We are a small firm that builds mobility aids to order, one customer at a time. Our next customer has a complete spinal cord injury and wants to stand up and walk again, so we need a powered lower-limb walking exoskeleton.

1. One machine this year, for one pilot of 80 kg. A second customer with other measurements may follow.
2. It must fit him: hip to knee 435 mm, knee to ankle 415 mm, 350 mm across the hips, thigh 135 mm and shin 105 mm across. He wears high trainers, EU 43, which may be altered.
3. He walks on level floors with both hands free, without crutches. To catch his balance, the machine must be able to set a foot down 200 mm further out to the side.
4. He sits down on a bench and rises from it. Hips and knees must bend to at least 90°, and the machine must lift him from there.
5. Worn and standing, it passes a doorway of 750 mm clear width.
6. It weighs no more than 39 kg without the pilot, as two of our people lift it.
7. One hour of walking on a charge. Our chargers and spares are for 48 V.
8. A helper walks beside him and must be able to stop the machine at any time. After a stop or a loss of power, a loaded knee may sink no faster than 10° a second.
9. He feels nothing below the waist, so no hard edge or screw may press on his skin.
10. Use is indoors, dry, at 10 to 30 °C.
11. Our technician must reach the wearing parts of the hip and knee drives without taking off the supports fitted to the pilot.
12. Bought parts and outside work should stay within €100,000.

## Design

**What the pilot's weight asks of each joint**

The parts come to about 47 kg, not 39, so I size for 80 + 47 = 127 kg, or 1,246 N.

- Knee, rising on both legs: the ankle lets the shank lean 20°, which puts the knee 415 × sin 20° = 142 mm ahead of the ankle. With the load at the heel, 90 mm behind the ankle, each knee needs 623 N × 0.232 m = 145 N m. On one bent leg, with the load under the ankle, it needs 1,246 × 0.142 = 177 N m.
- Hip, rising: trunk and backpack, taken as 70 kg centred 300 mm ahead, ask 687 × 0.3 / 2 = 103 N m of each hip.
- Hip, sideways: about 100 kg hangs on the standing leg, centred some 150 mm from the sideways pivot: 981 × 0.15 = 147 N m at every step.
- Ankle: each millimetre that the load moves ahead of the ankle costs 1.2 N m.

**Four driven axes a leg**

Hands-free walking needs hip, knee and ankle flexion. It also needs a sideways hip axis, because without one the foot cannot step out. I leave out a sideways ankle axis and a hip rotation; each would add a drive to a machine that is already too heavy. The price is that a sole lies flat only under an upright leg, and turning takes small steps.

The legs run outside the pilot's. The sideways pivots sit behind the pelvis, 105 mm from the middle.

| Choice | Taken | Rejected | What decides |
|---|---|---|---|
| Hip and knee flexion | strain-wave gear | ball screw and lever | Hip travel is 124°. For 250 N m at both ends, 3.5 kN needs a lever of 71.4 / cos 62° = 152 mm and a stroke of 268 mm, too long beside a 435 mm thigh |
| Sideways hip | ball screw | the same strain-wave drive | It is rated at 96 N m; the step needs 147 |
| Ankle | ball screw along the shank | strain-wave drive at the ankle | The motor end sits 180 to 260 mm above the ankle, so less mass swings at the foot; it repeats the hip's actuator |
| Flexion motor | beside the gear, on two belts | in line | A 36 mm motor in place of a 23 mm belt run adds 13 mm a side: 708 mm wide, not 682, which leaves 21 mm a side in the doorway instead of 34 |

**The flexion drive, built four times**

A flat 3.6 N m motor drives a 100:1 gear through 30 and 36 teeth. That makes 120:1, so 3.6 × 120 × 0.7 = 302 N m and 3,500 / 120 × 6 = 175° a second. A current limit holds it to 250 N m. Two belts run side by side, and either is meant to hold the pull of 125 N alone (2.98 N m on a 23.9 mm radius), still to be checked against the maker's rating.

The gear's output runs in a crossed-roller bearing of 60 mm bore, and a 300 N m torque sensor joins it to the next link. Bolted stops on the bone end the travel just past the working range.

Each thigh is two identical milled bones, lapped with a 16 mm spacer between them. One pattern therefore serves four places.

**The linear actuator, also built four times**

A frameless motor turns a 12 × 2 mm ball screw: 0.64 × 2π × 0.9 / 2 = 1.8 kN rated, with a limit of 3.5 kN.

- Sideways hip, 89 mm lever: 148 N m rated and 287 N m peak, counted at 92% of the lever for the ends of travel. Steel hip arms, 1 kg heavier each, raise the step's 147 N m to about 150; as each leg stands alone half of the time at most, that heats the motor like 150 × √0.5 = 106 N m.
- Ankle, 62 mm lever: 103 and 200 N m. When he stands, the lever hangs 12.5° below square to the rod, so both ends of travel lie 22.5° from square and lose the same 8%.

Each overhung pin is 14 mm thick in its lug and 10 mm in the rod end. At the step, 3,500 N × 8.8 mm on 98 mm³ gives 314 MPa, about a quarter of the yield of steel at 42 HRC; the sharp corner there still needs a radius and a fatigue sum.

**Carrying a foot from one side**

The shoe's middle lies 93 mm inboard of the middle of the ankle's bearings, so 1,246 N tips them with 116 N m. Two tapered roller bearings back to back take this, with a ground spacer to set their preload: with the rod's 3.5 kN, the worse one bears about 8 kN of its static 27 kN.

A pressure film lies between footplate and tread, so it feels the whole weight and no screw preload.

**Holding a body that cannot feel pressure**

Shells at thigh, shin, pelvis and chest are lined with foam, and alloy hoops behind the first three carry the force. At the higher shin cuff, the knee's rated torque gives 96 / 0.139 = 690 N. Straps close with ratchet buckles.

**Making one machine**

At one a year, a mould or die would serve a single pilot. The pieces are machined, cut or printed from data that can be changed for the next one.

| Pieces | Material | Process |
|---|---|---|
| Backplate, beams, bones, foot brackets, footplates, hoops | aluminium 7075-T6 | milled from plate; bearing seats and dowel holes in one set-up where they must agree |
| Hip arms | steel 42CrMo4 | milled from plate that is already hardened, so that the seats stay true |
| Housings, hubs, actuator bodies, pulleys | aluminium 7075-T6 | turned; pulley grooves milled |
| Shafts, pins, actuator rods | steel 42CrMo4 | turned, hardened, ground |
| Electronics deck, encoder bridges | aluminium 5052-H32 | laser-cut |
| Covers, backpack, body shells | PA12 | laser-sintered, walls mostly 2 to 3 mm |
| Rear panel, treads | acrylic, rubber | laser-cut |
| Pads, straps | foam, fabric | cut flat and laid in |
| Power board, damping board | FR4 | etched and soldered |

Bought: gears, motors, ball screws, bearings, sensors, four two-axis controllers, computer, battery, buckles and shoes.

**Power, stopping and cables**

The 48 V, 15 Ah battery feeds about 12 A of walking and 1.3 A of logic: 15 / 13.3 = 1.13 h.

The joints have no brakes. Twelve relays short all eight motors whenever the stop circuit is dead, and they need no power for it. I estimate that a knee under 128 N m then sinks 5° a second, and one under 177 N m about 7°. On one leg with the load at the heel, 1,246 × 0.232 = 289 N m sink it about 11°, which is too fast: the knees need brakes that close without power.

The backpack has a latching stop button, but the right actuator's cover shields it. The helper therefore carries a hand-held stop, which plugs in below and is ordered separately.

The controllers sit on the backplate, which takes their heat; a fan and open vents move the air. Six looms serve each leg and part at one connector on the hip arm. Five cross the hip and two the knee, close to the axis, where bending moves them least.

**Assembly and service**

1. Build drives and actuators on the bench.
2. Build the pelvis: backplate, pivots, beams, sideways actuators, yoke.
3. Build foot, shank and thigh, join them, and hang the leg on its beam with four M8 screws and two dowels.
4. Fit electronics, battery and backpack, then corset and harness.

An outer thigh cover comes off with two screws and a hook, and lays belts and tensioner open. The backpack's rear panel is held by magnets and lifts off for the fuse.

**Check against the brief**

| Need | Verdict |
|---|---|
| 80 kg pilot, his measurements | Met in size: 350 mm between hip pads, 135 mm in the thigh liner, 105 mm in the shin pad. The shells are round sections, so the fit is to be tested |
| Hands-free walking | Missed wherever no overhead rail runs; under it, to be tested. Question to the buyer: may walking be limited to the rail, doorways included? |
| Foot 200 mm out | Reach met: 17° at 0.97 m gives about 280 mm. The sole then lands on its inner edge, tilted 12° even at 200 mm; its hold is to be tested, and if it slips, the ankle needs a sideways axis |
| Bend 90° and lift | Bend met: hip 104°, knee 106°. The knee drive has 250 N m against 145; rising is to be tested. But over level thighs 104° lets the trunk lean only 14°, which leaves the load behind the heels: the hips must bend further, or the bench be higher. Question to the buyer: how high is it? |
| 750 mm doorway | Met: 682 mm over the hip caps |
| 39 kg | Missed: about 47 kg, estimated. Some 20 kg are bought, so the 8 kg too much are a third of all else, more than lightening can give; a hoist must lift it. Question to the buyer: may it stay at that? |
| One hour, 48 V | 68 minutes by calculation from a new pack, 54 from one aged to 80%; to be tested, and the pack sized to the measured draw |
| Stop; sinking under 10° a second | Stop circuit and socket provided, the hand-held stop still to be bought; 5 to 7° a second estimated, to be tested, but 11° in the worst position: missed until the knees have brakes |
| No hard pressure points | Pads cover the main bearing faces. The slot for the screws in each thigh shell has its edges only 5 mm back from the leg, so a foam flap closes it. The corset pad also covers the lowest 87 mm of the back and reaches round the lower edge; to be tested on the pilot |
| Indoors, 10 to 30 °C | Cooling to be tested |
| Drive access | Met for belts, idlers and pulleys; missed for gear and bearings, which need the drive taken apart. Question to the buyer: may these wait for the workshop, with the supports off? |
| €100,000 | Not costed: quotes must be added up before ordering. Served by having no tooling, one pattern each for thigh bone, flexion drive and actuator, and catalogue parts |

Weak spots:

- 250 N m lies above the gear's repeated peak rating, so it is for rare efforts.
- The ankle's 200 N m holds the whole weight only up to 160 mm ahead of the ankle; the plate reaches 224 mm. The gait program must start a catching step before the load gets that far.
- The hip arm is only 12 mm thick where it passes under the drive. Each step twists it to roughly 170 MPa in shear, so it needs a fatigue test and regular crack checks. 7075-T6 would leave no margin there, so the arm is of hardened 42CrMo4, 2.8 times as heavy.
- A broken belt would take the damping from its joint, so each drive has a second one meant to hold it alone, at the price of 10 mm a side. The second belt hides the loss of the first, so the technician looks at both every week.
- Damping slows a collapse but does not keep the balance, so the helper stays. Nobody can hold 127 kg, so an overhead rail must catch both: the machine by the two lifting eyes on the backplate, and him by a rated body harness, as the printed one can't bear him; he walks only where it runs. The body harness isn't in the model yet. As he is strapped to the machine, the eyes are reckoned for both: if one eye alone takes three times the weight, 3.7 kN, at 17° to the plate, 1.1 kN × 82 mm = 90 N m bend its root with about 100 MPa. The plate's two uprights fare worse: at the upper deck posts, 1.1 kN × 308 mm = 339 N m on 784 mm³ give about 430 MPa if both share it evenly, close to the yield of 7075-T6; the one nearer the eye bears more. They must grow from 16 to 28 mm, which halves that, and the uneven share be worked out, before anyone relies on the rail.

**Next**

The model that follows is not yet lightened, and the backplate's uprights are not yet widened. All three steps hold up its release.

1. Widen the backplate's uprights, add knee brakes and the rated body harness, settle the hips' travel, lighten the other pieces, then recount the weight.
2. Put a steel arm through its fatigue test, then try stops, the catching step and a fall under the rail with a dummy.
3. Get the buyer's answers on the rail, on the hoist, on the bench and on drive service.

design.py (build123d, millimetres) builds the pieces and their assembly, and ends with product, the parts list, where each made piece names the folder of its shop programs. Its other words: bodies: what moves as one, the first standing still; joins: how the copies of a body hold; joints: a tree, each at 0 in the pose drawn; loops: pins that close a linkage; couples: gears, screws, belts and cables; cables: drawn only; order: each copy with the way it comes from, and how far; show: about six seconds of the product at work; carries: the load of its use; yearly: how many are made in a year; spec: the ratings, loads, sizes and flows of such a product; drives: what moves each axis; tools: tool points with their payload; balances: it walks, flies, swims or balances. Part 1 of 5:

FILE: design.py
"""Walking exoskeleton: eight driven axes, four on strain-wave drives and four on ball-screw actuators."""

import math
from collections import defaultdict
from functools import cache

from build123d import *


# ---- Skeleton. x is the pilot's right, y forward. Handed pieces are drawn for the right leg and mirrored.
THIGH_L, SHANK_L, ANKLE_H = 435, 415, 142
PELVIS_LEAN, THIGH_LEAN, SHANK_LEAN = 4, 3, 10  # standing: pelvis back, thigh and shank forward
HIP_X, KNEE_X = 298, 270  # zero planes of the two rotary drives
ABDUCT_X, BEAM_Y = 105, -203  # abduction pivot, middle of the hip beam
ABDUCTION, HIP_FLEXION, KNEE_FLEXION, DORSIFLEXION = (-15, 17), (-20, 104), (0, 106), (-25, 20)
OVERRUN = 2  # past its range, where a joint is on its hard stop or its buffer
KNEE_AT = (SHANK_L * math.sin(math.radians(SHANK_LEAN)), SHANK_L * math.cos(math.radians(SHANK_LEAN)))  # from the ankle
HIP_H = ANKLE_H + KNEE_AT[1] + THIGH_L * math.cos(math.radians(THIGH_LEAN))
ANKLE_Y = -KNEE_AT[0] - THIGH_L * math.sin(math.radians(THIGH_LEAN))

# ---- Fasteners and fits
PITCH = {2.5: 0.45, 3: 0.5, 4: 0.7, 5: 0.8, 6: 1, 8: 1.25, 10: 1.5}
TAP_DRILL = {2.5: 2.05, 3: 2.5, 4: 3.3, 5: 4.2, 6: 5, 8: 6.8, 10: 8.5}
CLEAR = {2.5: 2.9, 3: 3.4, 4: 4.5, 5: 5.5, 6: 6.6, 8: 9, 10: 11}
CAP_HEAD = {2.5: 4.5, 3: 5.5, 4: 7, 5: 8.5, 6: 10, 8: 13, 10: 16}  # ISO 4762
KEY_AF = {2.5: 2, 3: 2.5, 4: 3, 5: 4, 6: 5, 8: 6, 10: 8}
SUNK_HEAD = 2.24  # ISO 10642, times d
# Screws, locknuts and ball nuts go in with threadlocker, dowels and bearing rings with retaining compound; the joins don't name these
# Screws that bear on nylon without a sleeve are tightened to 1 N m only. Bearing seats, H7 and k5, are drawn at their nominal size
LEAD_IN, PRESS, SLIP, GLUE_GAP, FLOAT = 0.5, 0.05, 0.02, 0.04, 0.2
KEY_W, KEY_L, KEY_SEAT, KEYWAY = 3, 8, 1.8, 1.4  # DIN 6885 A
COVER_SCREW, COVER_PILOT, COVER_BOSS = 3.5, 2.7, 11
WALL, SEAM = 2, 0.4  # sintered covers
DOWEL_D, DOWEL_L, NIP = 6, 24, 0.04
RIVET_D, RIVET_HEAD, RIVET_GRIP, RIVET_PITCH = 4, (7, 2.4), 5, 24
RIVET_HOLES = [(0, way * RIVET_PITCH / 2) for way in (1, -1)]
LIMITER_D, LIMITER_FLANGE, LIMITER_L = 9, 13, 9  # metal sleeves that take the preload of M6 screws in nylon

# ---- Rotary drive: z runs outward along the joint axis from its zero plane, y toward the motor
PLATE_Z, PLATE_L, PLATE_HALF, RIB_Z, RIB_Y = (-2, 10), 252, 33, -16, (69, 210)
DRUM_D, SPLINE_D, SPLINE_T, SPLINE_PCD, SPLINE_SCREWS = 116, 110, 9, 100, 12  # size 32 strain-wave set
GEAR_Z, CUP_RELIEF = 2, 2  # the gear's seating face; free room behind the cup's diaphragm
CUP_D, CUP_Z, CUP_BOSS_T, CUP_BORE, CUP_PCD, CUP_SCREWS = 81, GEAR_Z - 22, 3, 30, 41, 11
SPLINE_Z = GEAR_Z - SPLINE_T
ROLLER, ROLLER_Z, RING_PROUD = (60, 90, 13), -38, 0.15  # crossed-roller output bearing, up to 0.075 narrower; how far its inner ring stands out of its seat
HOUSING_END, HUB_END, HUB_PILOT = -40.5, -41, 24
SENSOR_D, SENSOR_Z, SENSOR_PCD, SENSOR_SCREWS = 82, -46, 72, 8
ARM_Z, ARM_RING_D, ARM_BORE, TOOTH_R = (-53.5, -41.5), 110, 56, 66
CLAMP_D, CLAMP_T = 52, 7
INPUT_BEARING, TAIL_BEARING, IDLER = (12, 24, 6), (8, 16, 5), (15, 32, 9)
TAIL_Z, PULLEY_BORE, SHAFT_END, PULLEY_KEY_Z = CUP_Z - 2.5, 10, 18, 13  # the pulleys reach out past the shafts' ends
MOTOR_Y, MOTOR_D, MOTOR_END, MOTOR_PCD = 112, 88, -38, 36
BELT_PITCH, BELT_Z, BELT_STEP, BELT_T, PITCH_LINE = 5, (12, 21), 10, 1.6, 0.57  # HTD 5M, 9 wide; a second belt runs one step further out
MOTOR_TEETH, INPUT_TEETH, GEAR_RATIO = 30, 36, 100
PULLEY_Z, PULLEY_HUB = (GEAR_Z + INPUT_BEARING[2], 33), 15.5
TOOTHED = {INPUT_TEETH: (11, 31.5), MOTOR_TEETH: (11.7, 31.5)}  # the belts run between a flange over the one and a flange under the other
FLANGES = {INPUT_TEETH: (31.5, 33), MOTOR_TEETH: (10.5, 11.7)}
IDLER_AT, IDLER_Z, THROW = (36.5, 74), 12, -3.5
STOP_ANGLE, STOP_END = 48, -60
STOP_SCREWS, STOP_DOWEL, STOP_TOE = [(39, 59), (51, 53)], (29, 67), 20
BRIDGE_T, POST_D, POST_END = 2, 8, -54
ENCODER_D, ENCODER_T, ENCODER_HOLES, ENCODER_PLUGS = 24, 5, [(8, 0), (-8, 0)], [(0, 6), (0, -6)]
HIP_LEAD_OUT, KNEE_LEAD_OUT, HOOD_LEAD_OUT, LEAD_GROOVE = 135, -63, 35, 6  # where sensor leads leave their seats
MAGNET_D, MAGNET_T = 6, 3
HOLDER_D, HOLDER_H, HOLDER_STEM = 9, 5, 4  # aluminium: it lifts a magnet clear of a steel shaft, which would short its field
MAGNET_SEAT = MAGNET_D + 0.05
LAP_HOLES = [(x, THIGH_L / 2 + y) for x in (-21, 21) for y in (-20, 20)]
LAP_DOWELS = [(0, THIGH_L / 2 + y) for y in (-22, 22)]
COVER_HOLES = [(-51, 94), (51, 94), (-38, 174), (38, 174)]  # the inner cover is screwed on here, and the outer one stands on feet
EDGE_SCREWS, EDGE_SCREW_Z, EDGE_SEAT = (76, 196), 3, 3  # along the bone: the outer cover's own screws, from the front; the wall under their heads
BONE_WINDOW, HOOK_Y, HOOK_STEM, HOOK_BARB, HOOK_T = ((26, 43), (102, 134)), (112, 124), (36.5, 42.5), 46, 3  # its rear edge hooks through this window
GEAR_WINDOW = ((-12, 12), (60, 91))  # narrow, as the plate has no flanges beside it
BONE_T = HIP_X - KNEE_X - (PLATE_Z[1] - PLATE_Z[0])
BRACKET_X, BRACKET_W, BRACKET_H = 206, 62, 58
SHELL_SCREWS = [(u, v) for u in (-14, 14) for v in (-12, 12)]

# ---- Linear actuator: z runs up its axis from the anchor pin, y along that pin
EYE_D, EYE_W, BALL_D, BALL_W, PIN_D, EYE_L, STANDOFF = 28, 10.5, 19, 14, 10, 32, 6
PIN_ROOT, PIN_HEAD, LUG_T, LOCKNUT = 14, (18, 2), 10, (16, 5)  # a pin's head lies sunk behind its lug
CAN_D, CAN_WAIST, CAN_PCD, CAN_SCREWS, MOTOR_PORT_Z, ENCODER_PORT_Z = 62, 55, 56, 6, -49, -37.5
CELL_Z, CAP_Z, CAN_END = (-32, -20), (-44, -32), -107
STATOR_D, STATOR_Z, ROTOR_D, ROTOR_Z, SLEEVE_D = 50, (-82, -48), 28, (-78, -52), 18
WINDING_D = 46  # the end turns; the leads leave the upper one
THRUST, THRUST_Z = (10, 30, 18), -104
SCREW_D, SCREW_LEAD, SCREW_Z, SLEEVE_TOP, SCREW_KEY_Z = 12, 2, (-194, -46), -51, -68
FLANGE_D, FLANGE_PCD, FLANGE_T = 50, 41, 5
TUBE_D, TUBE_BORE, TUBE_END, BUSH = 32, 26, -228, (16, 20, 20)
NUT_D, NUT_L, NOSE_D, NOSE_L = 22, 20, 18, 8
ROD_D, ROD_L, PISTON_L, ROD_REACH, GUIDE_D, GUIDE_Z = 16, 108, 22, 128, 4, -15
GUIDE_SLOT, SLOT_SLEEVE = (-206, -143), (-212, -137)  # the guide pin never reaches an end of its slot
BUFFER, STOP_RING_Z = (25, 17, 3), (THRUST_Z - 4.5, THRUST_Z - 1)  # the piston lands on one buffer, the ball nut on the other
MOTOR_RATED, THRUST_LIMIT, ROD_SPEED = 0.64, 3.5, 150  # N m; kN, the current limit, for a screw that bears 4.7 kN at rest; mm/s
WIPER_CAP_D, WIPER_CAP_Z, WIPER, WIPER_SEAT, CAP_PRESS = 46, (-235, -213), (16, 22, 4), 3.5, 0.08
MOTOR_GROMMET, ENCODER_GROMMET = (7, 5.2, 6), (4.5, 2.7, 8)  # hole, bore, length
HIP_LEVER, HIP_PIN_Z, HIP_ACTUATOR_L, ROD_SLOT = 89, -10, 287, (42, BALL_W + 0.2, 5.5)
BEAM_WEB, PIN_LOCKS = (-22, 0), (-15, 15)  # the beam's heights round the rod end; set screws under its pin
ANKLE_LEVER, ANKLE_LEVER_DROP, ANKLE_ACTUATOR_L = 62, 12.5, 298
LEVER_AT = (-ANKLE_LEVER * math.cos(math.radians(ANKLE_LEVER_DROP)), -ANKLE_LEVER * math.sin(math.radians(ANKLE_LEVER_DROP)))
HORN_AT = (LEVER_AT[0], LEVER_AT[1] + ANKLE_ACTUATOR_L)
HORN_WINDOW = (12, 276)
ANCHOR_AT = (ABDUCT_X + HIP_LEVER, HIP_PIN_Z + HIP_ACTUATOR_L)

# ---- Pelvis, from the middle of the hip axis
BACK_T, BEAM_W, BEAM_H, BEAM_GAP, YOKE_T = 14, 46, 44, 2, 12
FORK = BEAM_W + 2 * BEAM_GAP
BACK_Y = BEAM_Y + FORK / 2  # rear face of the backplate
FRONT_Y = BACK_Y + BACK_T
PIVOT_BEARING, CONE_PROUD, SHIM, EAR_R = (20, 42, 12), 3, (28, 1.5), 29  # tapered rollers 32004 X: the cup, and how far the cone stands out of it
BEAM_HUB = FORK - 2 * (CONE_PROUD + SHIM[1])
BACK_HALF, BACK_TOP = 100, 442
LIFT_AT, LIFT_HALF, LIFT_HOLE = (56, 524), 14, 13  # lifting eyes, each for a 1 t bow shackle
BEAM_END = HIP_X + ARM_Z[1]
HIP_ARM_TOP, HIP_RING_R = -25.5, 51
NECK_FILLET = 8  # where the hip arm steps down to pass under the drum
CORNER_SCREWS, CORNER_DOWELS = [(u, v) for u in (-13, 13) for v in (-12, 12)], [(-13, 0), (13, 0)]
FORK_SCREWS = [(x, z) for x in (-52, 52) for z in (-14, 14)]
FORK_DOWELS = [(-34, 0), (34, 0)]
YOKE_SCREWS, YOKE_DOWELS = [(x, z) for x in (-84, 84) for z in (252, 282)], [(-84, 267), (84, 267)]
HOOD_HOLES, HOOD_D, HOOD_EAR, HOOD_TOP = [(0, -25), (0, 25)], 29, 7, HOLDER_H + ENCODER_T + 1.5
CORSET_SCREWS = [(x, z) for x in (-30, 30) for z in (50, 140)]
HARNESS_SCREWS = [(22, 350), (62, 350), (22, 430), (62, 430)]
PACK_SCREWS = [(BACK_HALF, z) for z in (90, 168, 392)]
POD_SCREWS = [(162, 281), (178, 279)]
CONTROLLER, CONTROLLER_X, CONTROLLER_Z, CONTROLLER_HOLES = (46, 140, 18), (-72, -24, 24, 72), 136, [(0, -65), (0, 65)]
DECK_POSTS, DECK_POST_L, DECK_T = [(x, z) for x in (-93, 93) for z in (52, 216)], 35, 2
BOARD_EDGES, BOARD_T, BOARD_Z, BOARD_POST_L = ((-75, 75), (-60, 42)), 1.6, 104, 6
BOARD_HOLES = [(x, y) for x in (-70, 0, 70) for y in (-54, 37)]
BOARD_PLUGS = {"battery": (-4, -6), "contactor": (39, -6), "stop": (64, -23), "helper": (64, -32), "logic": (64, -45), "coil": (50, 36), "damper": (41, 36), "computer": (-39, 36),
               "signals": (-57, -54), "fan": (29, 36), "lamp": (48, -29), "main": (28, -33)}
DRIVE_PLUGS, POLE_PITCH = [(x, 18) for x in (-58, -20, 20, 58)], 7.2  # XT60
FUSE_AT, DECK_SLOT, DECK_SLOT_Z = (17.5, -6), (20, 11), 152  # an XT60 plug, 15.5 x 8.1, passes each slot
COMPUTER, COMPUTER_AT, COMPUTER_HOLES = (102, 102, 32), (-32, 222), [(x, y) for x in (-45, 45) for y in (-56, 56)]
FAN, FAN_AT, FAN_HOLES = (50, 50, 15), (56, 182), [(-20, -20), (20, 20)]  # 50 mm fan, holes 40
CONTACTOR_AT, CONTACTOR_HOLES = (58, 252), [(-25, 0), (25, 0)]
RESISTOR_AT, RESISTOR_HOLES, IMU_AT, IMU_HOLES = (-38, 268), [(-20, -11), (20, 11)], (36, 268), [(-16, -16), (16, 16)]
BATTERY, BATTERY_Z, TRAY_WALL, TRAY_TOP, TRAY_PLAY = (124, 170, 72), 310, 3, 452, 0.5
DOCK_AT, DOCK, DOCK_LEADS = (-6, -240), (44, 20, 8), (-15, -7.6, -0.4)  # the battery's socket; x of the charging lead and of each pole
TRAY_SCREWS = [(x, z) for x in (-75, 75) for z in (350, 430)]
DAMPER, DAMPER_Z, DAMPER_POST, INSERT = (200, 58), 319, (9, 4), (4, 4)  # the damping board stands on bosses behind the battery tray; M3 heat-set inserts
DAMPER_HOLES, DAMPER_PLUG, DAMPER_LEADS_Y = [(-56, 24), (0, -4), (56, 24)], (0, 10), -20.5
THICK_LEAD, THIN_LEAD = (5, 5.4, 1.75), (4, 4.8, 1.6)  # diameter; pitch and size of the holes for its three cores
DAMPER_LEADS = {"hip": (24, THICK_LEAD), "knee": (54, THICK_LEAD), "abduction": (76.5, THIN_LEAD), "ankle": (91.5, THIN_LEAD)}  # x of each motor's lead, on its own side
HIP_PLUG, HIP_PLUG_AT, MOTOR_PLUG, MOTOR_PLUG_AT, PLUG_NOSE = (13, 38, 18), (-134, 5), (14, 6, 13), (17, 256), 6  # each half's size; where the halves meet on hip arm and shank bone

# ---- Backpack: at each height, half width of the panel's frame, half width and depth of the shoulder edge, half width at the front
PACK = [(-33, 112, 122, -256, 114), (185, 117, 127, -282, 118), (312, 84, 166, -258, 150), (385, 63, 120, -268, 126), (422, 52, 108, -270, 116), (506, 82, 92, -264, 98)]
PACK_REAR, PANEL_LEAN, PACK_SEAMS, PACK_EDGE_R = -268, 7.3, (192, 380), 5  # the lower seam is glued flush, as the powder bed is short
PANEL, PANEL_T = [(104, -13), (109, 185), (44, 411)], 2  # corners: half width, height
PANEL_MAGNETS, PANEL_MAGNET = [(x * way, z) for x, z in ((96, 24), (53, 350)) for way in (1, -1)], (10, 3)  # the panel lifts off for the fuse and the plugs
BUTTON_AT, BUTTON_D, BUTTON_X, BUTTON_GUARD = (-213, 135), 16, (117, 123), 6
LAMP_AT, LAMP_X, KNEE_LAMP_Z = (-256, -19), 116, 40 - THIGH_L
CHARGE_AT, CHARGE_SOCKET = (-58, -257), (16, 8, 16)  # XT60
STOP_SOCKET_AT, STOP_SOCKET_D = (72, -256), 8  # M8 circular socket for the helper's stop
POD = [(52, 164, 224, -233, 27), (195, 140, 233, -238, 32), (306, 130, 241, -239, 34)]  # height, inner and outer x, rear y, corner radius
POD_FRONT = -167
BEAM_COVER_X, BEAM_COVER_Y, BEAM_COVER_Z, ARM_COVER_X = 140, (-241, -163), (-29, 29), (228, 295)
BEAM_COVER_SEAM, BEAM_COVER_SCREWS = -14, [(246, BEAM_Y, BEAM_H / 2), (150, BEAM_Y, BEAM_WEB[0]), (258, -173, BEAM_H / 2), (258, -103, -BEAM_H / 2)]

# ---- Thigh covers, from the hip axis
HIP_R, KNEE_R, WAIST_HALF, WAIST_R, THIGH_EDGE_R = 75, 74, 61, 1100, 9
COVER_Z, THIGH_SEAM_Z, CRANK, OUTER_CRANK = (-74, 39), -17, (-154, -281), (-192, -322)
BAND, KNEE_VENTS = (-212, -232), [polar(55, 90 + way * angle) for angle in (40, 65) for way in (1, -1)]
HIP_CAP_D, HIP_CAP_T, HIP_CAP_HOLE = 145, 5, 120

# ---- Shank and foot: y from the ankle, z from the floor
SHANK_HALF, ANKLE_BOSS_R, ANKLE_PCD, ANKLE_SCREWS = 24, 33, 52, 6
SHANK_RIB, SHANK_RIB_END = (5, 13), 306  # width and height of the two flanges, and how far up they run
BONE_X = (KNEE_X + ARM_Z[0], KNEE_X + ARM_Z[1])
ACTUATOR_X = BONE_X[0] - STANDOFF - BALL_W / 2
FOOT_X = ACTUATOR_X - BALL_W / 2 - STANDOFF  # outer face of the foot bracket
FOOT_BRACKET_T, ANKLE_GAP, ANKLE_HOUSING_D = 14, CONE_PROUD + SHIM[1], 62
ANKLE_BEARING, ANKLE_SPACER = PIVOT_BEARING, 4  # two, back to back; the spacers leave each cage 2 mm
ANKLE_CUPS, ANKLE_LIP, ANKLE_THREAD = 2 * ANKLE_BEARING[2] + ANKLE_SPACER, 39, (17, 1, 6)  # diameter, pitch, length: for a KM3 locknut
ANKLE_SHAFT_END = ANKLE_GAP + ANKLE_CUPS + CONE_PROUD + ANKLE_THREAD[2]
ANKLE_HOOD_RISE = FOOT_X + ANKLE_SHAFT_END + 1 - BONE_X[1]  # the shaft and its nut stand out of the bone
TREAD_T, FILM_T, FOOTPLATE_T = 6, 2, 8
PLATE_LOW = TREAD_T + FILM_T
DECK_Z = PLATE_LOW + FOOTPLATE_T
FOOT = [(54, -90, 42), (FOOT_X, -90, 34), (FOOT_X, 138, 50), (132, 224, 45), (44, 224, 48), (44, 110, 80), (54, 62, 80)]
BED = [(60, -84, 36), (FOOT_X - 6, -84, 28), (FOOT_X - 6, -55), (FOOT_X - 14.3, -55), (FOOT_X - 14.3, 140, 50), (128, 218, 40), (50, 218, 42), (50, 128, 60), (60, 104, 20)]
FOOT_WINDOWS = [((70, 162), (-72, -30)), ((66, 166), (-10, 56)), ((60, 152), (65, 128)), ((58, 136), (150, 206))]
BED_RIBS = (-68, -30, -10, 26, 61, 96, 129, 151, 182)
AMPLIFIER, AMPLIFIER_AT, AMPLIFIER_Y = (24, 20, 8), (92, 29), -72
HUB, HUB_UP = (20, 40, 8), 206
FOOT_SCREWS = [(FOOT_X - FOOT_BRACKET_T / 2, y) for y in (-44, -2, 16, 64, 82, 100)]
PERFORATIONS = [(-29, 29), (-14, 40), (32, 36), (48, 26), *((y, z) for y in (-28, -10) for z in (58, 70, 82))]
SHOE_X, SHOE_Z, SHOE_PITCH, SHOE_SOLE_T = 116, 49, 7, 30
SHOE_SCREWS = [(SHOE_X, -20, 70), (SHOE_X - 8, 140, 50)]  # x, y, length
SHOE_HOLES, FILM_TAIL = [screw[:2] for screw in SHOE_SCREWS], (94, -77)
T_NUT_FLANGE, T_NUT_BARREL = (19, 1.2), (6.5, 8)  # DIN 1624, M5
HEEL_SCREWS, HEEL_CUP_TOP = [(100, 52), (150, 48)], 64
RETAINER_AT, RETAINER_LEAN, RETAINER_X, RETAINER_RISE, RETAINER_W = (52, 60), 40, 60, 30, 50
INSTEP_TOP, INSTEP_R, INSTEP_SLANT, TAB_BEND = 81, (34, 30), 50, (19, 4)  # the strap lies on the laces, and slants down to its tab, which bends at this height and radius
TAB_W, TAB_L, INSTEP_GAP = 40, 20, 26  # the ratchet takes up the gap between tab and strap
RETAINER_SCREWS = [(-25, 27), (75, 27)]
SHANK_COVER = {  # outlines: rear, round the outer side to the nose, and back along the calf
    110: [(202, -99), (227, -85), (241, -50), (247, -28), (247, 12), (237, 48), (218, 57), (202, 46), (196, 20), (184, -18), (170, -52), (175, -87)],
    150: [(202, -99), (227, -85), (243, -50), (251, -22), (250, 25), (242, 68), (220, 82), (202, 68), (196, 26), (184, -16), (169, -52), (174, -87)],
    270: [(201, -100), (228, -86), (245, -46), (260, 2), (261, 48), (256, 97), (230, 116), (206, 96), (196, 42), (182, -8), (164, -50), (170, -87)],
    405: [(200, -101), (229, -86), (249, -42), (268, 30), (278, 84), (273, 132), (241, 149), (210, 122), (196, 58), (181, 0), (161, -48), (168, -87)],
    454: [(200, -101), (229, -86), (250, -40), (268, 32), (278, 84), (268, 120), (239, 134), (210, 114), (196, 58), (181, 0), (161, -48), (168, -87)]}
SHANK_COVER_HOLES, SHANK_EDGE_R = [(12, 210), (24, 280), (-12, 430)], 7
LOOM_NOTCH = ((210, 266), (88, 108))  # open to the seam, so that the outer cover slides on over the laid cables
CUFF_X, CUFF_AHEAD, CUFF_R, CUFF_WALL = 125, 20, 65, 2.5
CUFF_UP = {"Right": 206, "Left": 276}  # along the shank; the right cuff is set lower than the left
CUFF_SCREWS, STUD_AT, STUD_X = [(u, v) for u in (-12.5, -1) for v in (-9, 9)], (-74, 390), (159, 166)
CUFF_STUD, CALF_BUCKLE = (143, 73), {"Right": -95, "Left": -140}  # angles round the cuff; the stud's radius
THIGH_SHELL_AT, THIGH_SHELL_R, THIGH_SHELL_SLANT = (107, -10, -280), 85, 3
HOOP_T, HOOP_H, HOOP_LEG, HOOP_FOOT, HOOP_PLAY = 7.5, 44, 9, 9, 0.15  # alloy hoops carry the shells, and bear 250 N m at the knee with half their yield stress
SHIN_HOOP_TIP, SHIN_HOOP_FOOT = 4.5, (18, -18)  # thickness at its free end; the foot's edges, from the bone's middle: the one at the leg first
CUFF_LAND, CUFF_FIXINGS = (4.5, 64), [(angle, z) for angle in (35, 62) for z in (-12, 12)]  # the wall under the hoop: thickness, height
THIGH_HOOP_R, THIGH_HOOP_FOOT, THIGH_HOOP_AT = 82.5, (-33.5, 21), (110, THIGH_SHELL_AT[1], -THIGH_L / 2)
WEB_W, WEB_T, PAD_T, LINER_T, FILLER_T = 50, 2, 8, 5, 10
STRAP_LAND, STRAP_END, LADDER_W, STRAP_GAP = 2, 12, 22, 8  # straps are riveted on lands, so many degrees from their ends; half the gap between two halves
TRUNK_GAP, TRUNK_LADDER_L, TRUNK_SEWN = 50, 160, 40  # at waist and chest the ratchet takes up the whole gap, and lets out as much again
CORSET_HALF, CORSET_R, CORSET_Y, CORSET_WALL = 186, 110, (-158, 100), 3
CORSET_EDGE = [(-200, 40), (-100, -52, 150), (0, -72, 250), (100, -52, 150), (200, 40), (200, 220), (-200, 220)]  # seen from behind
WAIST_HOOP_H, WAIST_HOOP_RIB, WAIST_HOOP_TIP, WAIST_HOOP_SCREWS = 40, 11, 4, (34.5, 92.5)  # an alloy hoop behind each wing bears the trunk's 200 N in single stance
CHEST_HALF, CHEST_R, CHEST_FRONT, CHEST_Z = 178, (100, 70), 118, 382  # radii of the rear and the front corners
BAND_END, CHEST_STRAP_FROM, BAND_WELT_AT = 35, 18, 27  # degrees round the front corner, and round the rear one
SHOULDER = [(0, 0), (12, 97), (52, 160), (112, 193), (164, 181), (194, 152)]  # middle of the hoop: forward and up from where it starts
SHOULDER_FROM, SHOULDER_TOE, SHOULDER_TILT = (108, -146, 402), 12.5, 12
SHOULDER_WEB, SHOULDER_WEB_X, SHOULDER_WEB_LEAN = (109, 37, 60, 134), 42, 15  # rise, angle and radius of its bend, length beyond
SHOULDER_WEB_W, TONGUE_W, TONGUES, TONGUE_TAPER = 66, 36, (50, 20), 12  # it narrows at the buckle and at the hoop
HARNESS_SECTION, BAND_SECTION, BACK_BLOCK = (38, 8), (42, 8, 16), (76, 338, 20)  # hoop: half width, half thickness; band: half width, depth inside and outside its line
CHEST_BACK, CHEST_RIVETS_AT = FRONT_Y + BAND_SECTION[2] + 0.5, 27

PELVIS = Pos(0, 0, HIP_H) * Rot(PELVIS_LEAN, 0, 0)
THIGH = Pos(0, 0, HIP_H) * Rot(-THIGH_LEAN, 0, 0)
LOWER = Pos(0, ANKLE_Y, 0)
SHANK = Pos(0, 0, ANKLE_H) * Rot(-SHANK_LEAN, 0, 0)  # within LOWER
CUT, ADD, KEEP = Mode.SUBTRACT, Mode.ADD, Mode.INTERSECT


# ======== Sketches and features that many pieces share

def polar(r, angle):
    return r * math.cos(math.radians(angle)), r * math.sin(math.radians(angle))


def circle_of(d, count, first=0):
    return [polar(d / 2, first + 360 * k / count) for k in range(count)]


def shifted(points, by):
    return [(x + by[0], y + by[1]) for x, y in points]


def both_sides(half):
    """A list of (x, y, ...) and its mirror image, as one closed run."""
    return [*half, *((-p[0], *p[1:]) for p in reversed(half) if p[0])]


def outline(corners):
    """A polygon through (x, y) or (x, y, corner radius)."""
    spots, ends = [Vector(c[0], c[1]) for c in corners], []
    for k, corner in enumerate(corners):
        here, r = spots[k], corner[2] if len(corner) > 2 else 0
        back, on = (spots[k - 1] - here).normalized(), (spots[(k + 1) % len(spots)] - here).normalized()
        half = math.acos(max(-1, back.dot(on))) / 2
        reach = r / math.tan(half)
        ends.append((here + back * reach, r and here + (back + on).normalized() * (r / math.sin(half) - r), here + on * reach, r))
    with BuildSketch() as sketch:
        with BuildLine():
            for k, (start, middle, end, r) in enumerate(ends):
                if (start - ends[k - 1][2]).length > 1e-6:
                    Line(ends[k - 1][2], start)
                if r:
                    ThreePointArc(start, middle, end)
        make_face()
    return sketch.sketch


def wrapped(circles):
    """The outline of a band laid anticlockwise round (x, y, r); it passes a circle of negative r on the other side."""
    runs = []
    for (x0, y0, r0), (x1, y1, r1) in zip(circles, circles[1:] + circles[:1]):
        out = math.degrees(math.atan2(y1 - y0, x1 - x0) - math.acos((r0 - r1) / math.hypot(x1 - x0, y1 - y0)))
        runs.append((Vector(x0, y0) + polar(r0, out), Vector(x1, y1) + polar(r1, out), out))
    with BuildSketch() as sketch:
        with BuildLine():
            for k, (x, y, r) in enumerate(circles):
                before, after = runs[k - 1], runs[k]
                sweep = (after[2] - before[2]) % 360 - 360 * (r < 0)
                ThreePointArc(before[1], Vector(x, y) + polar(r, before[2] + sweep / 2), after[0])
                Line(after[0], after[1])
        make_face()
    return sketch.sketch


def oblong(x, y, r=0):
    return outline([(x[0], y[0], r), (x[1], y[0], r), (x[1], y[1], r), (x[0], y[1], r)])


def disc(at, r):
    return Sketch() + Face(Wire.make_circle(r, Plane((*at, 0))))


def blended(sketches, r):
    """The union of sketches, with the radius r in its inside corners."""
    face = sketches[0].fuse(*sketches[1:]).clean().faces()[0]
    inside = []
    for corner in face.outer_wire().vertices():
        if sum(face.is_inside(Vector(corner) + polar(0.5, 15 * k + 7)) for k in range(24)) > 13:
            inside.append(corner)
    return face.fillet_2d(r, inside)


def smooth(points):
    """A closed spline through points."""
    with BuildSketch() as sketch:
        with BuildLine():
            add(Edge.make_spline([Vector(p) for p in points], periodic=True, parameters=list(range(len(points) + 1))))
        make_face()
    return sketch.sketch


def inset(points, wall):
    """The points of an anticlockwise outline, moved inward."""
    moved = []
    for k, here in enumerate(points):
        along = (Vector(points[(k + 1) % len(points)]) - Vector(points[k - 1])).normalized()
        moved.append((here[0] - along.Y * wall, here[1] + along.X * wall))
    return moved


def sliver(start, middle, end, width):
    """A curved stripe, wide at its start and pointed at its end."""
    side = (Vector(end) - Vector(start)).normalized().cross(Vector(0, 0, 1))
    with BuildSketch() as sketch:
        with BuildLine():
            a = ThreePointArc(Vector(start) + side * width[0] / 2, Vector(middle) + side * width[1] / 2, Vector(end) + side * width[2] / 2)
            b = ThreePointArc(Vector(start) - side * width[0] / 2, Vector(middle) - side * width[1] / 2, Vector(end) - side * width[2] / 2)
            Line(a @ 0, b @ 0)
            Line(a @ 1, b @ 1)
        make_face()
    return sketch.sketch


def laid(corners, near, far):
    """The section of a strip that lies from near to far on the left of a run through (x, y) or (x, y, radius of a right-hand bend)."""
    spots = [Vector(c[0], c[1]) for c in corners]
    lefts = [Vector(0, 0, 1).cross(b - a).normalized() for a, b in zip(spots, spots[1:])]
    mitres = [(a + b) / (1 + a.dot(b)) for a, b in zip(lefts[:1] + lefts, lefts + lefts[-1:])]
    edge = lambda by: [(*tuple(here + mitre * by)[:2], *(r + by for r in corner[2:])) for corner, here, mitre in zip(corners, spots, mitres)]
    return outline(edge(near) + edge(far)[::-1])


def slab(sketch, low, high, mode=ADD, plane=Plane.XY):
    """Extrudes a sketch between two heights over a plane."""
    extrude(plane.offset(low) * sketch, amount=high - low, dir=plane.z_dir, mode=mode)


def block(x, y, z, mode=ADD):
    add(Solid.make_box(x[1] - x[0], y[1] - y[0], z[1] - z[0], Plane((x[0], y[0], z[0]))), mode=mode)


def rounds(points, d, z0, z1, mode=ADD, plane=Plane.XY):
    with Locations(*(plane.location * Pos(x, y, (z0 + z1) / 2) for x, y in points)):
        Cylinder(d / 2, abs(z1 - z0), mode=mode)


def holes(points, d, z0, z1, plane=Plane.XY):
    rounds(points, d, z0, z1, CUT, plane)


def countersinks(points, d, mouth, z, way, plane=Plane.XY):
    """Opens holes of d to mouth at 90 degrees; way is the side, +1 or -1, that the face at z looks to."""
    deep = (mouth - d) / 2
    with Locations(*(plane.location * Pos(x, y, z - way * deep / 2) for x, y in points)):
        Cone(*(d / 2, mouth / 2)[::way], deep, mode=CUT)


def seats(points, d, z, floor, plane=Plane.XY):
    """A fitting bore from the face at z, with its lead-in."""
    holes(points, d, z, floor, plane)
    countersinks(points, d, d + 2 * LEAD_IN, z, 1 if z > floor else -1, plane)


def tapped(points, d, z, depth, plane=Plane.XY):
    """Blind threads from the face at z, drilled four pitches deeper; depth carries the direction."""
    holes(points, d, z, z + depth, plane)
    holes(points, TAP_DRILL[d], z, z + depth + math.copysign(4 * PITCH[d], depth), plane)


def turned(profile, mode=ADD):
    """Revolves (diameter, z) or (diameter, z, chamfer) corners about z."""
    corners = []
    for k, (d, z, *edge) in enumerate(profile):
        here = Vector(d / 2, z)
        for other in (profile[k - 1], profile[(k + 1) % len(profile)]) if edge else ():
            corner = here + (Vector(other[0] / 2, other[1]) - here).normalized() * edge[0]
            corners.append((corner.X, corner.Y))
        if not edge:
            corners.append((here.X, here.Y))
    revolve(Plane.XZ * outline(corners), Axis.Z, mode=mode)


def tube(d, bore, z0, z1, edge=0):
    c = (edge,) if edge else ()
    turned([(bore, z0, *c * bool(bore)), (d, z0, *c), (d, z1, *c), (bore, z1, *c * bool(bore))])


def spacer_ring(d, bore, z0, z1, stock):
    """A ring with stock on its upper face, which is ground away at assembly."""
    c = 0.3
    turned([(bore, z0, c), (d, z0, c), (d, z1 + stock, c + stock), (bore, z1 + stock, c + stock)])


def keyseat(d, z):
    """Cuts the seat of a key into the +x side of a shaft."""
    slab(oblong((-KEY_W / 2, KEY_W / 2), (z - KEY_L / 2, z + KEY_L / 2), KEY_W / 2), d / 2 - KEY_SEAT, d / 2 + 1, CUT, SIDE)


def holder_seat(end):
    """The corners of the hole in a shaft's end that takes the stem of a magnet holder."""
    return [(MAGNET_SEAT, end), (MAGNET_SEAT, end - HOLDER_STEM - 0.5), (0, end - HOLDER_STEM - 0.5)]


def keyway(d, z0, z1):
    block((0, d / 2 + KEYWAY), (-KEY_W / 2, KEY_W / 2), (z0, z1), CUT)


def pin_seats(points, face, back):
    """Reamed seats for actuator pins, from the face that looks at the rod end through to the back."""
    floor = face + math.copysign(LUG_T, back - face)
    holes(points, PIN_ROOT, face, floor)
    holes(points, PIN_HEAD[0] + 1, floor, back)


def rivet_seat(plane, inside, outside):
    """Two holes across a strap; the plane's z points out of the shell, and the heads lie sunk in its wall."""
    holes(RIVET_HOLES, RIVET_D + 0.2, inside - 6, outside + 6, plane)
    holes(RIVET_HOLES, RIVET_HEAD[0] + 1, inside - 6, inside, plane)


def facing(angle, z=0):
    """The plane whose z points away from the z axis at that angle."""
    return Plane(Pos(0, 0, z) * Rot(0, 0, angle) * SIDE.location)


def mirrored(shape):
    with BuildPart() as left:
        add(shape.mirror(Plane.YZ))
    return left.part


def largest(shape):
    with BuildPart() as main:
        add(max(shape.solids(), key=lambda solid: solid.volume))
    return main.part


SIDE = Plane.YZ  # sketch (forward, up), height along x
REAR = Plane.XZ  # sketch (right, up), height along -y
ROUND_LIMB = Plane((0, 0, 0), x_dir=(0, 0, 1), z_dir=(0, 1, 0)).location  # stands a hoop round the z axis


# ======== Backpack and pods

def pack_section(row, wall):
    z, frame_x, edge_x, edge_y, front_x = row
    rear = wall + PANEL_T * (wall == WALL)  # the panel is let into the rear wall
    frame_y = PACK_REAR - (z - PACK[0][0]) * math.tan(math.radians(PANEL_LEAN)) if z < PACK[-1][0] - 10 else edge_y - 10
    r = max(PACK_EDGE_R - wall, 1.5)
    half = [(frame_x - wall * 0.4, frame_y + rear, r), (edge_x - wall * 1.15, edge_y + wall, r), (front_x - wall * 1.15, FRONT_Y + 2 * wall)]
    return Plane.XY.offset(z) * outline(both_sides(half))


@cache
def pack_skin(wall=0):
    rows = [(PACK[0][0] + wall, *PACK[0][1:]), *PACK[1:-1], (PACK[-1][0] - wall, *PACK[-1][1:])]
    with BuildPart() as skin:
        loft([pack_section(row, wall) for row in rows], ruled=True)
        fillet([e for e in skin.edges().group_by(Axis.Z)[-1] if e.center().Y < FRONT_Y - 10], PACK_EDGE_R - 1 - wall)
    return skin.part


PANEL_PLANE = Pos(0, PACK_REAR, PACK[0][0]) * Rot(PANEL_LEAN, 0, 0) * REAR.location * Pos(0, -PACK[0][0], 0)


def panel_outline(grow=0):
    return outline(both_sides([(x + grow, z + grow * way, 4) for (x, z), way in zip(PANEL, (-1, 0, 1))]))


@cache
def make_rear_panel():
    with BuildPart() as panel:
        slab(panel_outline(), 0, PANEL_T)
    return panel.part


@cache
def pack_trim_zone():
    with BuildPart() as zone:
        slab(outline(both_sides([(57, 427), (95, 300), (97, 300), (66, 443)])), 285, 340, plane=REAR)
    return zone.part


@cache
def make_pack_trim():
    with BuildPart() as trim:
        add(pack_skin(-1.2))
        add(pack_trim_zone(), mode=KEEP)
        add(pack_skin(), mode=CUT)
    return largest(trim.part)


def flare_grooves():
    """Fine parallel grooves down the flared shoulder of the backpack."""
    low, high = PACK[1], PACK[2]
    cutters = []
    for k in range(1, 9):
        run = []
        for row, drop in ((PACK[3], 0), (high, 0), (low, 0.45 - k * 0.04)):
            share = 0.2 + k * 0.085
            frame = Vector(row[1], PACK_REAR - (row[0] - PACK[0][0]) * math.tan(math.radians(PANEL_LEAN)), row[0])
            at = frame + (Vector(row[2], row[3], row[0]) - frame) * share
            run.append(at + (run[-1] - at) * drop if drop else at)
        for a, b in zip(run, run[1:]):
            along = (b - a).normalized()
            cutters.append(Solid.make_cylinder(0.9, (b - a).length - 5, Plane(a + along * 2.5, z_dir=along)))
    return cutters + [cutter.mirror(Plane.YZ) for cutter in cutters]


@cache
def pack_shell():
    panel = Plane(PANEL_PLANE)
    with BuildPart() as shell:
        add(pack_skin())
        add(pack_skin(WALL), mode=CUT)
        rounds(PANEL_MAGNETS, PANEL_MAGNET[0] + 3, -PANEL_T - 2 * PANEL_MAGNET[1] - 1.5, -1, plane=panel)
        holes(PANEL_MAGNETS, PANEL_MAGNET[0] + 0.1, -PANEL_T - 2 * PANEL_MAGNET[1], 0, panel)
        slab(oblong((-6, 6), (PANEL[0][1] - 3, PANEL[0][1] + 6), 1), -PANEL_T - 0.8, 2, CUT, panel)  # for a fingernail
        slab(panel_outline(SEAM), -PANEL_T, 2, CUT, panel)
        for low, high, half_low, half_high in ((5, 165, 88, 92), (210, 365, 86, 42)):  # service windows behind the panel
            slab(outline(both_sides([(half_low, low, 8), (half_high, high, 8)])), -10, 2, CUT, panel)
        for x, z in PACK_SCREWS:  # bosses that reach the backplate's edge
            for way in (1, -1):
                with BuildPart(mode=Mode.PRIVATE) as boss:
                    rounds([(BACK_Y + BACK_T / 2, z)], 12, way * x, way * 170, plane=SIDE)
                    add(pack_skin(1), mode=KEEP)
                add(boss.part)
                holes([(BACK_Y + BACK_T / 2, z)], CLEAR[4], way * x, way * 170, SIDE)
                holes([(BACK_Y + BACK_T / 2, z)], 9, way * (x + 8), way * 170, SIDE)
        for way in (1, -1):  # ways out for the hip beams and the yoke
            slab(outline([(-250, -40), (-150, -40), (-150, 50), (-250, 50, 14)]), way * 100 - 30, way * 100 + 30, CUT, SIDE)
            slab(outline([(-193, 244, 3), (-150, 244), (-150, 299), (-193, 299, 3)]), way * 135 - 35, way * 135 + 35, CUT, SIDE)
        block((-100, 100), (-246, -150), (-40, -20), CUT)  # cooling air comes in below
    return shell.part


def pack_part(low, high):
    with BuildPart() as part:
        add(pack_shell())
        block((-200, 200), (-400, 0), (low, high), KEEP)
    return part.part


@cache
def make_pack_base():
    with BuildPart() as base:
        add(pack_part(-50, PACK_SEAMS[0]))
        for way in (1, -1):  # the stop button on the right, and on the left the main switch
            rounds([BUTTON_AT], BUTTON_D + 10, *(way * x for x in BUTTON_X), plane=SIDE)
            holes([BUTTON_AT], BUTTON_D + 0.4, way * 110, way * 130, SIDE)
        slab(disc(BUTTON_AT, BUTTON_D / 2 + 5) - disc(BUTTON_AT, BUTTON_D / 2 + 3), -BUTTON_X[1] - BUTTON_GUARD, -BUTTON_X[1], plane=SIDE)  # guards the main switch
        rounds([LAMP_AT], 9, LAMP_X, LAMP_X + 4, plane=SIDE)
        holes([LAMP_AT], 5.1, 110, 130, SIDE)
        holes([LAMP_AT], 6.4, 110, LAMP_X, SIDE)
        for grow, mode in ((2, ADD), (0.05, CUT)):
            slab(Pos(*CHARGE_AT) * oblong(*((-size / 2 - grow, size / 2 + grow) for size in CHARGE_SOCKET[:2]), 2 + grow), PACK[0][0], PACK[0][0] + 9, mode)
        holes([STOP_SOCKET_AT], STOP_SOCKET_D + 0.3, PACK[0][0], PACK[0][0] + WALL)
    return base.part


@cache
def make_pack_middle():
    with BuildPart() as middle:
        add(pack_part(*PACK_SEAMS))
        add(flare_grooves(), mode=CUT)
        slab(oblong((-212, -150), (218, 258), 7), -170, 170, CUT, SIDE)  # open to the front, so that the shell slides over the actuators' leads
    return middle.part


@cache
def make_pack_lid():
    with BuildPart() as lid:
        slab(oblong((-130, 130), (BACK_TOP + 8, 520)), -FRONT_Y, WALL - FRONT_Y, plane=REAR)  # closes the front over the backplate
        for x in (-45, 45):  # keep the battery down in its socket
            block((x - 1.5, x + 1.5), (-245, -190), (BATTERY_Z + BATTERY[1] + 1, 520))
        add(pack_skin(1), mode=KEEP)
        add(pack_part(PACK_SEAMS[1] + SEAM, 520))
        for k in range(-3, 4):  # air outlets in the top
            slab(outline([(k * 18 + u, y, 2) for u, y in ((-2.5, -240), (2.5, -240), (2.5, -190), (-2.5, -190))]), 495, 510, CUT)
        for x, _ in both_sides([LIFT_AT]):  # open to the front, so that the lid slides on over the lifting eyes
            block((x - LIFT_HALF - 1, x + LIFT_HALF + 1), (BACK_Y - 1, FRONT_Y + 1), (BACK_TOP, 520), CUT)
    return lid.part


def pod_skin(wall):
    sections = []
    for k, (z, inner, outer, rear, r) in enumerate(POD):
        corners = [(inner - 2 * wall, rear + wall), (outer - wall, rear + wall, r - wall), (outer - wall, POD_FRONT - wall, 14 - wall), (inner - 2 * wall, POD_FRONT - wall)]
        sections.append(Plane.XY.offset(z - wall * (k != 1)) * outline(corners))
    with BuildPart() as skin:
        loft(sections, ruled=True)
        fillet([e for e in skin.edges().group_by(Axis.Z)[-1] if e.center().X > POD[-1][1]], 6 - wall)
    return skin.part


@cache
def make_right_pod():
    with BuildPart() as pad:  # spreads the load of the two screws into the walls
        slab(oblong((150, 250), (262, 310)), -POD_FRONT + 1, -POD_FRONT + 8, plane=REAR)
        add(pod_skin(1), mode=KEEP)
    with BuildPart() as pod:
        add(pod_skin(0))
        add(pod_skin(WALL), mode=CUT)
        add(pad.part)
        slab(oblong((153, 186), (270, 290), 4), -POD_FRONT + 1, -BACK_Y, plane=REAR)
        holes(POD_SCREWS, CLEAR[4], 160, 190, REAR)
        add(pack_skin(-SEAM), mode=CUT)
        slab(oblong((120, 196), (20, 76), 10), 160, 180, CUT, REAR)  # room for the looms
        rise = math.tan(math.radians(ABDUCTION[1] + OVERRUN))
        slab(outline([(ABDUCT_X, 0), (305, 0), (305, 31 + 200 * rise), (ABDUCT_X, 31)]), 150, 260, CUT, REAR)  # clears the beam, even with the buffer squeezed
    return largest(pod.part)


# ======== Hip beam covers

def beam_cover_skin(wall):
    (rear, front), (low, high), (inner, outer) = BEAM_COVER_Y, BEAM_COVER_Z, ARM_COVER_X
    past = 2 * wall
    with BuildPart() as skin:
        slab(outline([(BEAM_COVER_X - past, rear + wall), (outer - wall, rear + wall, 16 - wall), (outer - wall, -30), (inner + wall, -30),
                      (inner + wall, front - wall, 16 + wall), (BEAM_COVER_X - past, front - wall)]), -60, 70)
        slab(outline([(-260, low + wall), (0, low + wall), (0, 76 - wall), (-112, high - wall, 120 + wall), (-260, high - wall)]), 100, 320, KEEP, SIDE)
        ends = [e for e in skin.edges() if e.bounding_box().size.Z < 50 and e.center().X > BEAM_COVER_X + 1 and e.center().Y < -31]
        chamfer(ends, 6 - wall * 0.6)
    return skin.part


@cache
def beam_cover():
    with BuildPart() as cover:
        add(beam_cover_skin(0))
        add(beam_cover_skin(WALL), mode=CUT)
        holes([(0, 0)], 2 * TOOTH_R + 4, 200, 320, SIDE)
        holes([(0, 0)], 2 * HIP_R + 4, 200, HIP_X + ARM_Z[0] - 8, SIDE)
        block((200, 320), (-98, 0), (-40, -BEAM_H / 2), CUT)  # the hard stop swings in here
        slab(oblong((100, 236), (-230, -176), 22), 10, 40, CUT)
        block((100, 196), (-180, BEAM_COVER_Y[1] - WALL - 0.5), (10, 40), CUT)  # the looms dive in here
    return cover.part


def beam_cover_half(way):
    with BuildPart() as half:
        add(beam_cover())
        block((100, 320), (-260, 0), (BEAM_COVER_SEAM + SEAM, 90) if way > 0 else (-60, BEAM_COVER_SEAM), KEEP)
        for x, y, z in BEAM_COVER_SCREWS:
            if z * way > 0:
                rounds([(x, y)], COVER_BOSS, z, BEAM_COVER_Z[way > 0] - way)
                holes([(x, y)], CLEAR[3], 0, way * 50)
                holes([(x, y)], 6.5, z + way * 3, way * 50)
    return largest(half.part)


@cache
def make_right_beam_cover_top():
    return beam_cover_half(1)


@cache
def make_right_beam_cover_bottom():
    return beam_cover_half(-1)


# ======== Thigh covers

def cranked(z, between=CRANK):
    """Corners of a line that lies at z over each drive and blends between them."""
    return [(HIP_X + z, 100), (HIP_X + z, between[0], 500), (KNEE_X + z, between[1], 500), (KNEE_X + z, -THIGH_L - 100)]


@cache
def thigh_skin(wall=0):
    waist = [(way * (WAIST_HALF + WAIST_R), BAND[0], -WAIST_R - wall) for way in (1, -1)]
    with BuildPart() as skin:
        slab(wrapped([(0, 0, HIP_R - wall), waist[1], (0, -THIGH_L, KNEE_R - wall), waist[0]]), 180, 340, plane=SIDE)
        slab(outline(cranked(COVER_Z[0] + wall) + cranked(COVER_Z[1] - wall, OUTER_CRANK)[::-1]), -90, 90, KEEP, REAR)
        fillet([e for e in skin.edges() if e.bounding_box().size.X < 50], THIGH_EDGE_R - wall)
    return skin.part


@cache
def thigh_shell_whole():
    with BuildPart() as shell:
        add(thigh_skin())
        add(thigh_skin(WALL), mode=CUT)
        knee = -THIGH_L
        slab(outline([(-90, knee + 38, 3), (-90, knee - 90), (50, knee - 90), (50, knee - 40), (0, knee), (-40, knee + 38, 3)]), KNEE_X + ARM_Z[0] - 2, KNEE_X + 8, CUT, SIDE)
        block((KNEE_X + ARM_Z[0] - 2, KNEE_X + THIGH_SEAM_Z - 2), (-90, -40), (knee + 30, knee + 63), CUT)
        slab(outline([(-90, -66), (-50, -52), (0, 0), (90, 30), (90, 90), (-90, 90)]), HIP_X + COVER_Z[0] + 3, HIP_X + 10, CUT, SIDE)
        block((HIP_X + ARM_Z[0] + 4, HIP_X + THIGH_SEAM_Z - 2), (-90, -40), (-80, -50), CUT)
    return shell.part


def along_thigh(upper, y):
    return -y if upper else y - THIGH_L


def thigh_cover_holes(upper):
    return [(x, along_thigh(upper, y)) for x, y in COVER_HOLES]


def thigh_edge_screws(upper):
    """The planes in which the heads of an outer cover's screws lie."""
    x = (HIP_X if upper else KNEE_X) + EDGE_SCREW_Z
    return [Plane((x, bone_edge(y) + EDGE_SEAT, along_thigh(upper, y)), x_dir=(1, 0, 0), z_dir=(0, 1, 0)) for y in EDGE_SCREWS]

def thigh_cover(upper, outer):
    """The outer cover comes off by itself, with the pilot's shell in place, and lays belts and tensioner open."""
    zero = HIP_X if upper else KNEE_X
    rib, under, top = (zero + z for z in (RIB_Z, *PLATE_Z))
    seam = cranked(THIGH_SEAM_Z + SEAM * outer)
    spots = thigh_cover_holes(upper)
    with BuildPart() as bosses:
        if outer:
            for seat in thigh_edge_screws(upper):
                rounds([(0, 0)], COVER_BOSS, -EDGE_SEAT - 2, 40, plane=seat)
            slab(Pos(0, along_thigh(upper, 0)) * Rot(0, 0, 180 * upper) * bone_outline(), under - 3, top, CUT, SIDE)
            rounds(spots, 7, top, 340, plane=SIDE)
            hook = sorted(along_thigh(upper, y) for y in HOOK_Y)
            block((under, 340), (-HOOK_STEM[1], -HOOK_STEM[0]), hook)
            slab(outline([(under - HOOK_T, -HOOK_BARB), (under - 0.6, -HOOK_BARB), (under, -HOOK_BARB + 1.5), (under, -HOOK_STEM[0]), (under - HOOK_T, -HOOK_STEM[0])]), *hook)
        else:
            rounds(spots, COVER_BOSS, 180, rib, plane=SIDE)
        add(thigh_skin(1.3), mode=KEEP)
    with BuildPart() as cover:
        add(thigh_shell_whole())
        slab(outline([*seam, (180 + 170 * outer, seam[-1][1]), (180 + 170 * outer, seam[0][1])]), -90, 90, KEEP, REAR)
        block((150, 350), (-90, 90), (BAND[0] + SEAM, 100) if upper else (-THIGH_L - 100, BAND[0]), KEEP)
        add(bosses.part)
        if outer:
            for seat in thigh_edge_screws(upper):
                holes([(0, 0)], CLEAR[4], -EDGE_SEAT - 2, 0, seat)
                holes([(0, 0)], 7.6, 0, 40, seat)
        else:
            holes(spots, CLEAR[4], 180, rib, SIDE)
            holes(spots, 7.6, 180, rib - 3, SIDE)
            block((180, 230), (THIGH_HOOP_FOOT[0] - 1, BRACKET_W / 2 + 1), (-THIGH_L / 2 - BRACKET_H / 2 - 1, -THIGH_L / 2 + BRACKET_H / 2 + 1), CUT)
        if not upper:
            add(skin_patch(None, 0.8), mode=CUT)
    return cover.part


def skin_patch(sketches, depth, proud=2):
    """The outer layer of the thigh under sketches on its outer face; without any, the waist band."""
    with BuildPart() as patch:
        if sketches:
            for sketch in sketches:
                slab(sketch, 285, 340, plane=SIDE)
        else:
            block((150, 350), (-90, 90), (BAND[1], BAND[0] + 1))
        if proud < 2:
            add(thigh_skin(-proud), mode=KEEP)
        add(thigh_skin(depth), mode=CUT)
    return patch.part


THIGH_TRIM = [((-46, -76), (-2, -135), (27, -205), (28, 14, 5)), ((33, -240), (38, -270), (39, -300), (4.5, 3.5, 2))]


@cache
def make_right_thigh_cover_upper_outer():
    with BuildPart() as cover:
        add(thigh_cover(True, True))
        holes([(0, 0)], HIP_CAP_D + 2 * SEAM, HIP_X + COVER_Z[1] - 1, 340, SIDE)
        holes([(0, 0)], HIP_CAP_HOLE, HIP_X + 20, 340, SIDE)
        add(skin_patch([sliver((-50, -118 - 14 * k), (-16 - 8 * k, -160 - 8 * k), (4 - 10 * k, -209), (1.6, 1.6, 1.6)) for k in range(5)], 0.7), mode=CUT)
    return cover.part


@cache
def make_right_thigh_cover_upper_inner():
    return thigh_cover(True, False)


@cache
def make_right_thigh_cover_lower_outer():
    with BuildPart() as cover:
        add(thigh_cover(False, True))
        add(skin_patch([sliver((8, -228), (34, -350), (20, -456), (26, 22, 14))], 0.8), mode=CUT)
    return cover.part


@cache
def make_right_thigh_cover_lower_inner():
    with BuildPart() as cover:
        add(thigh_cover(False, False))
        holes([(0, KNEE_LAMP_Z)], 5.1, 180, 210, SIDE)
        holes(shifted(KNEE_VENTS, (0, -THIGH_L)), 4.5, 180, KNEE_X + COVER_Z[0] + WALL + 1, SIDE)
    return cover.part


@cache
def make_right_thigh_trim_upper():
    return largest(skin_patch([sliver(*THIGH_TRIM[0])], 0, 1.2))


@cache
def make_right_thigh_trim_lower():
    return largest(skin_patch([sliver(*THIGH_TRIM[1])], 0, 1.2))


@cache
def make_hip_cap():
    with BuildPart() as cap:
        tube(HIP_CAP_D, 0, 0, HIP_CAP_T)
        fillet(cap.edges().sort_by(Axis.Z)[-1], 2)
        tube(HIP_CAP_HOLE - SEAM, HIP_CAP_HOLE - 6, -1.5, 0)
        holes([(0, 0)], HIP_CAP_HOLE - 6, 0, HIP_CAP_T - WALL)
    return cap.part


# ======== Shank covers

@cache
def shank_skin(wall=0):
    heights = list(SHANK_COVER)
    lift = {heights[0]: -abs(wall) / 10, heights[-1]: -wall}
    with BuildPart() as skin:
        loft([Plane.XY.offset(z + lift.get(z, 0)) * smooth(inset(points, wall)) for z, points in SHANK_COVER.items()])
        fillet(skin.edges().sort_by(Axis.Z)[-1], SHANK_EDGE_R - wall)
    return skin.part


def shank_seam(outer):
    return Plane((198 + SEAM * outer, -100, 110), z_dir=Vector(1, -0.08, -0.05) * (1 if outer else -1))


SHANK_TOP = max(SHANK_COVER)


@cache
def shank_shell():
    with BuildPart() as shell:
        add(shank_skin())
        add(shank_skin(WALL), mode=CUT)
        slab(outline([(BONE_X[0] - 2, 26, 3), (BONE_X[1] + 2, 26, 3), (BONE_X[1] + 2, 84, 3), (BONE_X[0] - 2, 84, 3)]), SHANK_TOP - 6, SHANK_TOP + 2, CUT)
        block((194, 201), (-110, -88), (100, 128), CUT)
        slab(outline([(-58, 100), (110, 100), (110, 170), (40, 186, 20), (-40, 186, 20)]), 150, 208, CUT, SIDE)  # clears the shoe and the foot bracket
    return shell.part


@cache
def shank_cover(outer):
    with BuildPart() as bosses:
        rounds(SHANK_COVER_HOLES, COVER_BOSS, *((BONE_X[1], 300) if outer else (150, BONE_X[0])), plane=SIDE)
        add(shank_skin(1.2), mode=KEEP)
    with BuildPart() as cover:
        add(shank_shell())
        split(bisect_by=shank_seam(outer))
        add(bosses.part)
        if outer:
            holes(SHANK_COVER_HOLES, COVER_PILOT, BONE_X[1], BONE_X[1] + 13.5, SIDE)
            slab(oblong(*LOOM_NOTCH, 9.9), SHANK_TOP - 6, SHANK_TOP + 2, CUT)
        else:
            holes(SHANK_COVER_HOLES, 4, 150, BONE_X[0], SIDE)
            holes(SHANK_COVER_HOLES, 7.6, 150, BONE_X[0] - 3, SIDE)
    return largest(cover.part)


@cache
def make_right_shank_cover_outer():
    return shank_cover(True)


def shank_cover_inner(side):
    with BuildPart() as cover:
        add(shank_cover(False))
        slab(Pos(0, CUFF_UP[side]) * oblong((SHIN_HOOP_FOOT[1] - 1, SHIN_HOOP_FOOT[0] + 18), (-HOOP_H / 2 - 1, HOOP_H / 2 + 1), 2), 170, BONE_X[0], CUT, Plane(SHANK * SIDE.location))
        block((200, 240), (30, 110), (100, 170), CUT)
        rounds([STUD_AT], 16, *STUD_X, plane=SIDE)
        holes([STUD_AT], CLEAR[5], 150, 172, SIDE)
    return cover.part


@cache
def make_right_shank_cover_inner():
    return shank_cover_inner("Right")


@cache
def make_right_shank_trim():
    with BuildPart() as trim:
        slab(sliver((96, 436), (4, 292), (-28, 160), (19, 15, 3)), 236, 300, plane=SIDE)
        add(shank_skin(-1.2), mode=KEEP)
        add(shank_skin(), mode=CUT)
    return largest(trim.part)



THIGH_SHELL = Pos(*THIGH_SHELL_AT) * Rot(0, THIGH_SHELL_SLANT, 0)


def flared(points, wall):
    """The section of a shell: (radius, z, blend) up its outside."""
    return outline([*points, *((p[0] - wall, *p[1:]) for p in reversed(points))])


def strap_lands(r, strip, z):
    """Raised lands on a round shell of radius r, one at each end of its strap."""
    start, end, top = *strip[3:], r + STRAP_LAND + WEB_T + 1
    for angle in (start + STRAP_END, end - STRAP_END):
        add(Pos(0, 0, z) * curved_strip(r - 1, STRAP_LAND + 1, WEB_W - 6, angle - 8, angle + 8))
        rivet_seat(facing(angle, z), top - RIVET_GRIP, top)
